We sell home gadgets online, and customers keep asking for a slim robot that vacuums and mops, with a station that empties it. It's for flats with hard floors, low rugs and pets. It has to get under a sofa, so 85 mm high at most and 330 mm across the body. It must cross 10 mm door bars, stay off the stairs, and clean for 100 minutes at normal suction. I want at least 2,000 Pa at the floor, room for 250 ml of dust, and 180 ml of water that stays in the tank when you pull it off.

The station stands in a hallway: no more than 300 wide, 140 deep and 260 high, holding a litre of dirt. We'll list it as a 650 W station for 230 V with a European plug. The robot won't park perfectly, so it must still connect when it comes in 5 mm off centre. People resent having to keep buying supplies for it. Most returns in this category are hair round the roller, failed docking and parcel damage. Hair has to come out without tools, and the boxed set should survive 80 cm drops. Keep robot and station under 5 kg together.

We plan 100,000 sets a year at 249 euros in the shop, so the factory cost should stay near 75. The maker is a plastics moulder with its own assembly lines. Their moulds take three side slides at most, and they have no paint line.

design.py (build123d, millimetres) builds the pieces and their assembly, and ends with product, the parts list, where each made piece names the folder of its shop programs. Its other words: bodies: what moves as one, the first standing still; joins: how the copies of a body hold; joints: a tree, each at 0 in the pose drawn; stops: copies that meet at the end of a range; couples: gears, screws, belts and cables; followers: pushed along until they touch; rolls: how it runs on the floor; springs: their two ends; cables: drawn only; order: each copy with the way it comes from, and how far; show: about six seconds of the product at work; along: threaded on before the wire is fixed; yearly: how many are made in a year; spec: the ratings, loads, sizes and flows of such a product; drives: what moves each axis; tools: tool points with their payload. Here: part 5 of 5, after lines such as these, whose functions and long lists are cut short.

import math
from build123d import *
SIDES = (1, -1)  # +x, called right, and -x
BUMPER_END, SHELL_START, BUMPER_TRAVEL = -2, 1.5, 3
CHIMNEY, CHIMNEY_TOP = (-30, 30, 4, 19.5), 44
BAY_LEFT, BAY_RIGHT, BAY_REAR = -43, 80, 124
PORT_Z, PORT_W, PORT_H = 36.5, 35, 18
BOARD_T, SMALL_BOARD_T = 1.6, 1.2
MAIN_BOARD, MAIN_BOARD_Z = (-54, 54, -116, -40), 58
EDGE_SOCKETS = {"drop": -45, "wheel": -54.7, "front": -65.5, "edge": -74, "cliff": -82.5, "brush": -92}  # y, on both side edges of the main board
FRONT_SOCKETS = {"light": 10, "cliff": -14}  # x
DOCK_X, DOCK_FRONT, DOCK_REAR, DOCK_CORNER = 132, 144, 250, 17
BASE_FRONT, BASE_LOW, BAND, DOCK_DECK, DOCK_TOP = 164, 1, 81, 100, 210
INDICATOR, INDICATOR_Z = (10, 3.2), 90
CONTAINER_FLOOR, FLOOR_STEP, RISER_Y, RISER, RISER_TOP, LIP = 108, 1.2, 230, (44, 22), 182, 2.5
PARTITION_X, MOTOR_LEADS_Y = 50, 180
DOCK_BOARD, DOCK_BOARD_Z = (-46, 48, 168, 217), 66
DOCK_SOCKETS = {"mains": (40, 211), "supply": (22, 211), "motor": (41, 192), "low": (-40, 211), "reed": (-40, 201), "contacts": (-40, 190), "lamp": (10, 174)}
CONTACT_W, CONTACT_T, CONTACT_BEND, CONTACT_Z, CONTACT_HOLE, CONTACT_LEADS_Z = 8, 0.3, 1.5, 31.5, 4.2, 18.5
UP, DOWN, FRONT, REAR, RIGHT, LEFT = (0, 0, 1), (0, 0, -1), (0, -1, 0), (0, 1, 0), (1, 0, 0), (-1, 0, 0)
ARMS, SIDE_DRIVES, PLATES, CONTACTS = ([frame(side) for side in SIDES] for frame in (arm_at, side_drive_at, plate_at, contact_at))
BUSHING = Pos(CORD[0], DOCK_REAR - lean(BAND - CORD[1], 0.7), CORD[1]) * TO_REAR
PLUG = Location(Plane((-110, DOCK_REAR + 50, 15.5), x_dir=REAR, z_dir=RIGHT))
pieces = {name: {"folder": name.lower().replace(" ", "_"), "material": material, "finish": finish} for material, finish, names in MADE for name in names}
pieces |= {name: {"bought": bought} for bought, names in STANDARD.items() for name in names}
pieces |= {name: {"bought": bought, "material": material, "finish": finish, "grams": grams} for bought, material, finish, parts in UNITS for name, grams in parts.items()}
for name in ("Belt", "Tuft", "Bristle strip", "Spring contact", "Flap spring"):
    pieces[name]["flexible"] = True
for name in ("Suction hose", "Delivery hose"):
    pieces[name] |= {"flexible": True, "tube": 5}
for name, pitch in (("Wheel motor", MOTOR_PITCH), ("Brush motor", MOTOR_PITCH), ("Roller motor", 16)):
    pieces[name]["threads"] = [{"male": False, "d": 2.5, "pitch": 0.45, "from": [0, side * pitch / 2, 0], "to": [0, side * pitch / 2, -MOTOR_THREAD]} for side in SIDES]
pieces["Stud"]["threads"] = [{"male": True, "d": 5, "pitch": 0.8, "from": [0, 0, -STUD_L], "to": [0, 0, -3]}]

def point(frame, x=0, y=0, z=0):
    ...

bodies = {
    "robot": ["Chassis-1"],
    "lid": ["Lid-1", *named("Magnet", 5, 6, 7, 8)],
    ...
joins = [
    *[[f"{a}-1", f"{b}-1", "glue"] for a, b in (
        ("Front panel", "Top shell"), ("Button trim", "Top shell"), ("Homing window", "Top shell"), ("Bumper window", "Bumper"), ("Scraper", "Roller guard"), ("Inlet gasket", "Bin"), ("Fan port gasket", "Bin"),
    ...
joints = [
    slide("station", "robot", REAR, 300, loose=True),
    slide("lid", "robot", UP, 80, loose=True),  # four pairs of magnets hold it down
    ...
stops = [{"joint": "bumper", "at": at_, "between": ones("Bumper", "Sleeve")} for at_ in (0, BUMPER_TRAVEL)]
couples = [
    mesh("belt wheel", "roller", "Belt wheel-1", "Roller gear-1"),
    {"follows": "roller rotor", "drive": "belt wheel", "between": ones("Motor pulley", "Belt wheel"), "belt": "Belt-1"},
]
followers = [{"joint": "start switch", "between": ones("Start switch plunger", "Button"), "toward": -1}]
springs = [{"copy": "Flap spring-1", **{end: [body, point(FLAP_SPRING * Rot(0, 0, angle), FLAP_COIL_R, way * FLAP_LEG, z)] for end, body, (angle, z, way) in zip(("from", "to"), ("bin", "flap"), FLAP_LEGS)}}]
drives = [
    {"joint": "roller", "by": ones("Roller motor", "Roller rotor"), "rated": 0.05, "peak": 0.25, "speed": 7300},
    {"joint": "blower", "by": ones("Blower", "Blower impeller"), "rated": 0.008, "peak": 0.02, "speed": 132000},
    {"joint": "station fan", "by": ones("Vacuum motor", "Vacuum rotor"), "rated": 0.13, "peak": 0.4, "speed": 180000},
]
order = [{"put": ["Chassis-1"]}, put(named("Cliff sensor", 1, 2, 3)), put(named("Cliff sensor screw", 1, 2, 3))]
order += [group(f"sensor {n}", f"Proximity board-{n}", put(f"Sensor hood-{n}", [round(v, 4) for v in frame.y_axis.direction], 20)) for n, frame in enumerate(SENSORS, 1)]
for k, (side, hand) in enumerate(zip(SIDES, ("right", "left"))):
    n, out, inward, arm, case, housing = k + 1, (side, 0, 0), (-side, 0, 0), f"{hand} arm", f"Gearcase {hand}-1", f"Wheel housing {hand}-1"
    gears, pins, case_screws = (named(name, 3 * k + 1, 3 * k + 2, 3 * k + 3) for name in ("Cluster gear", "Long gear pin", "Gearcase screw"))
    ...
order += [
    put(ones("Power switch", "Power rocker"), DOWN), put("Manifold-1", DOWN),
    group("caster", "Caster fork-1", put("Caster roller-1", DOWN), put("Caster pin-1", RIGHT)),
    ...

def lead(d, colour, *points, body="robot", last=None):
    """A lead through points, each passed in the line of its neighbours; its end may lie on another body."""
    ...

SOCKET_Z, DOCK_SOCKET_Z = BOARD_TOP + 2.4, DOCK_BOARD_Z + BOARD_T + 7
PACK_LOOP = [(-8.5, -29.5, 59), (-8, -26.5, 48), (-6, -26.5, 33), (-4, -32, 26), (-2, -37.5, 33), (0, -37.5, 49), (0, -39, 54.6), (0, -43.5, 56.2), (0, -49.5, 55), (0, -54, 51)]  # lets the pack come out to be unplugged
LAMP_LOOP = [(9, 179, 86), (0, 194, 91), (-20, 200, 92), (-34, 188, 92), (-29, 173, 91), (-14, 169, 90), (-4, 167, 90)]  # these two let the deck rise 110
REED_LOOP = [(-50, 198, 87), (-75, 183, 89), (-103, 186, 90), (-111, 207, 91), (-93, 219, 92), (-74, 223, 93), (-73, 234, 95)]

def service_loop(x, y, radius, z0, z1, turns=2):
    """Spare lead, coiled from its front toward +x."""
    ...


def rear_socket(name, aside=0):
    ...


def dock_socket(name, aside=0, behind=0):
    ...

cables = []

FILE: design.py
for side, hand in zip(SIDES, ("right", "left")):
    def edge(name, *points, aside=0):
        """From a socket on this side's edge of the main board."""
        return [(side * x, y, z) for x, y, z in (*[(MAIN_BOARD[1] + out, EDGE_SOCKETS[name] + side * aside, SOCKET_Z) for out in (-3, 2)], *points)]

    cables += [
        *[lead(d, colour, *edge("wheel", (62.5, -57.5 + k, 60), (61, -62 + k, 53), (53, -60 + k, 50), (50.4, -52 + k, 48), (50.4, -49.2 + k, 43), aside=aside), last=f"{hand} arm")
          for d, colour, aside, k in ((1, "red", -4, -1.3), (1, "black", -2, 1.3), (1.5, "grey", 2, 0))],
        *[lead(0.8, colour, *edge("drop", (72, -42 + k, 62), (84, -33 + k, 61), (x - 1.4, -26, 58), (x, -26.5, 53.6), aside=k / 2)) for colour, k, x in (("white", -1, 90.4), ("black", 1, 95.5))],
        lead(1.5, "grey", *edge("front", (61, -68, 59), (62.5, -77, 52), (66.6, -85.4, 49.2), (68.1, -88, 49.2))),
        lead(1.5, "grey", *edge("edge", (64, -72.5, 60), *service_loop(73, -60, 8.5, 56.5, 52), (85, -67, 53), (98, -62, 54.5), (104.4, -54, 53.3), (105.8, -46.5, 53.3), (109.9, -44.4, 53.3))),
        lead(1.5, "grey", *edge("cliff", (72, -76, 57), (100, -69, 53), (113, -68, 47), (120, -58, 40), (120, -47, 31), (120, -44.5, 23.5))),
        lead(1, "red", *edge("brush", (61, -95, 59.5), (59, -100, 55.3), (52.1, -101.2, 53.6), aside=-1)),
        lead(1, "black", *edge("brush", (62.5, -94, 58.5), (60, -104, 54), (46, -111, 53.5), (33.9, -111.8, 53.5), aside=1)),
    ]
cables += [
    *[lead(1.4, colour, *rear_socket("battery", 2 * k), *[(x + k, y, z) for x, y, z in PACK_LOOP]) for colour, k in (("red", 1.5), ("white", 0), ("black", -1.5))],
    lead(1.3, "red", *rear_socket("roller", 1), (22.2, -29, 61), (23.6, -24.5, 59.5), (26.5, -23.1, 59)),
    lead(1.3, "black", *rear_socket("roller", -1), (19, -28, 58), (21, -17, 47), (26.5, -14, 43.5)),
    lead(0.8, "white", *rear_socket("switch", 0.5), (11, -22, 65), (30, -10, 66), (70, -8, 66), (88, 8, 59), (91, 34, 55), (104, 47, 50), (121, 49.5, 41), (125, 49.5, 28)),
    lead(0.8, "black", *rear_socket("switch", -0.5), (8, -21, 66.5), (30, -9, 67.5), (70, -7, 67.5), (87, 9, 60.5), (90, 35, 56.5), (104, 48, 52), (125, 50, 43), (130, 49.5, 28)),
    lead(1.2, "red", *rear_socket("charge", 2), (17, -24, 67), (32, -12, 68.5), (70, -10, 69), (89, 8, 63), (88, 60, 60), (86, 112, 60), (72, 126.5, 60), (50, 126.4, 60), (39, 130, 51), (35.8, 133.8, 40.2)),
    lead(1.2, "black", *rear_socket("charge", -2), (5, -26, 68), (-30, -11, 68), (-46.6, 2, 64.5), (-47, 60, 62), (-47, 110, 61), (-43, 125, 59), (-37.5, 131.5, 50), (-35.8, 133.8, 40.2)),
    lead(1.5, "grey", *rear_socket("homing"), (-40, -22, 66), (-47, -2, 67.5), (-47.5, 60, 67), (-47.5, 112, 66), (-41, 128, 64), (-28, 135, 61), (-18, 135, 60.8)),
    *[lead(1.3, colour, *rear_socket("fan", k), (-36 + k, -22, 63.5), (-62 + k, 5, 66), (-76 + k, 35, 64), (-80 + k, 59, 62)) for colour, k in (("red", 3), ("black", 1), ("grey", -2))],
    lead(1, "red", *rear_socket("pump", 1), (-48, -31, 60), (-55, -27, 56), (-57, -22, 55)),
    lead(1, "black", *rear_socket("pump", -1), (-51, -33, 60), (-60, -28, 56), (-63, -22, 55)),
    lead(1.5, "grey", (FRONT_SOCKETS["light"], MAIN_BOARD[2], SOCKET_Z), (9.5, -119, 62), (4, -124, 59), (0.5, -123.3, 54), (0, -123, 49.7)),
    lead(1.5, "grey", (FRONT_SOCKETS["cliff"], MAIN_BOARD[2], SOCKET_Z), (-15, -119, 61.5), (-21, -121, 56), (-24, -119, 46), (-16, -126, 36), (-3, -132, 31), (0, -132.5, 23.5)),
    lead(6, "black", point(PLUG, z=60), point(PLUG, z=75), (5, DOCK_REAR + 48, 8), (33, DOCK_REAR + 27, 13), point(BUSHING, z=8), point(BUSHING, z=-10), body="station"),  # 2 m long
]
for aside, colour in ((4, "brown"), (-4, "blue")):
    cables += [
        lead(2, colour, *dock_socket("mains", aside), (39 + aside, 218, 85), (38 + aside, 227, 77), (37 + aside / 2, 229, 45), (36 + aside / 3, 232, 22), point(BUSHING, aside / 3, z=-10), body="station"),
        lead(2, colour, *dock_socket("motor", aside), (37 + aside / 2, 190 + aside / 4, 88), (32, 185 + aside / 4, 87), (35, MOTOR_LEADS_Y + aside / 4, 82),
             *[(PARTITION_X + x, MOTOR_LEADS_Y + aside / 3.6, BAND - 1.1) for x in (-6, 0, 3)], (59, MOTOR_LEADS_Y + aside / 4, 73), (59, 186 + aside, 52), (65.6 - aside / 2, 193.2 + aside, 44), body="station"),
        lead(1.6, colour, *dock_socket("supply", aside), (10 + aside, 211 + aside / 2, 88), (-40, 222 + aside / 2, 88), (-58, 222 + aside / 2, 66), (-53, 216 + aside / 2, 32), (-51.3, 214 + aside / 2, 20), body="station"),
    ]
for side, colour in zip(SIDES, ("red", "black")):
    cables += [
        lead(1.2, colour, *dock_socket("low", 0, -side * 1.25), (-48, 211 - side, 82), (-80, 213 - side, 60), (-106, 214 - 2 * side, 34), (-108.8, 214 - 2 * side, 20), body="station"),
        lead(1, colour, *dock_socket("reed", 0, -side), *[(x, y, z + side * 0.6) for x, y, z in REED_LOOP], (-82, 236 - side * 1.5, 96), body="station"),
        lead(1, colour, (DOCK_SOCKETS["lamp"][0] - side, DOCK_SOCKETS["lamp"][1], DOCK_BOARD_Z + BOARD_T), *dock_socket("lamp", -side),
             *[(x, y, z + side * 0.6) for x, y, z in LAMP_LOOP], (-side * 1.2, 161, INDICATOR_Z), (-side * 1.2, 156.6, INDICATOR_Z), body="station"),
    ]
for side, colour, contact_ in zip(SIDES, ("red", "black"), CONTACTS):
    inside = [(-46, 191 - side, 82), (-51, 189 - side, 70), (-48, 180 - side, 42), (-38, 170.4, 23 + side), (-20, 170, CONTACT_LEADS_Z + side * 0.7), (side - 5, 170, CONTACT_LEADS_Z + side * 0.7)]
    outside = [(side * x, y, z) for x, y, z in ((1.2, 165.7, CONTACT_LEADS_Z), (6, 161, CONTACT_LEADS_Z), (30, 160, CONTACT_LEADS_Z), (62, 155, 19), (70, 153.5, 24))]
    cables.append(lead(1.2, colour, *dock_socket("contacts", 0, -side * 2.5), *inside, *outside, point(contact_, CONTACT_HOLE, z=2.1), body="station"))


def cleaning(share):
    return {"right brush": -1440 * share, "left brush": 1440 * share, "roller": 3600 * share, "blower": 7200 * share}


product = {
    "name": "Slim robot vacuum and mop with self-emptying station",
    "yearly": 100000,
    "pieces": pieces, "bodies": bodies, "joins": joins, "joints": joints, "stops": stops, "couples": couples, "followers": followers, "springs": springs, "drives": drives, "cables": cables, "order": order,
    "rolls": {"along": FRONT, "wheels": [["right wheel", "Tyre-1"], ["left wheel", "Tyre-2"], ["caster roller", "Caster roller-1"]]},
    "tools": [{"on": "Bin-1", "at": [20, 70, 40], "payload_kg": 0.1}, {"on": "Tank-1", "at": [0, 90, 12], "payload_kg": 0.2}],
    "show": [
        {"move": {"button": 0.25}, "light": True, "seconds": 0.2},
        {"move": {"button": 0, "roll": 250, "station": 250, **cleaning(0.5)}, "seconds": 1.8, "steady": True},
        {"move": {"bumper": BUMPER_TRAVEL}, "seconds": 0.2},
        {"move": {"bumper": 0, "caster": 180, "roll": 0, "station": 0, **cleaning(1)}, "seconds": 1.8, "steady": True},
        {"move": {"flap": 70, "station fan": 7200}, "seconds": 0.8},
        {"move": {"flap": 0, "container": 90}, "seconds": 0.7},
        {"move": {"container": 0}, "seconds": 0.6},
    ],
    "spec": {
        "size": [None, None, 230],
        "grams": 4300,  # an estimate: 2.2 kg for the robot and 2.1 kg for its station
        "volts": 230, "watts": 650,  # of the station
        "run_hours": 1.67,  # of the robot, at normal suction: 19 W from 37 Wh
        "flows": [{"of": "air", "in": [0, 12, CHIMNEY_TOP - 4], "out": [20, 100, 40], "bore": 10},
                  {"of": "air", "in": [0, BAY_REAR + 6, PORT_Z], "out": [0, RISER_Y, RISER_TOP - 4], "bore": 12}],
    },
}
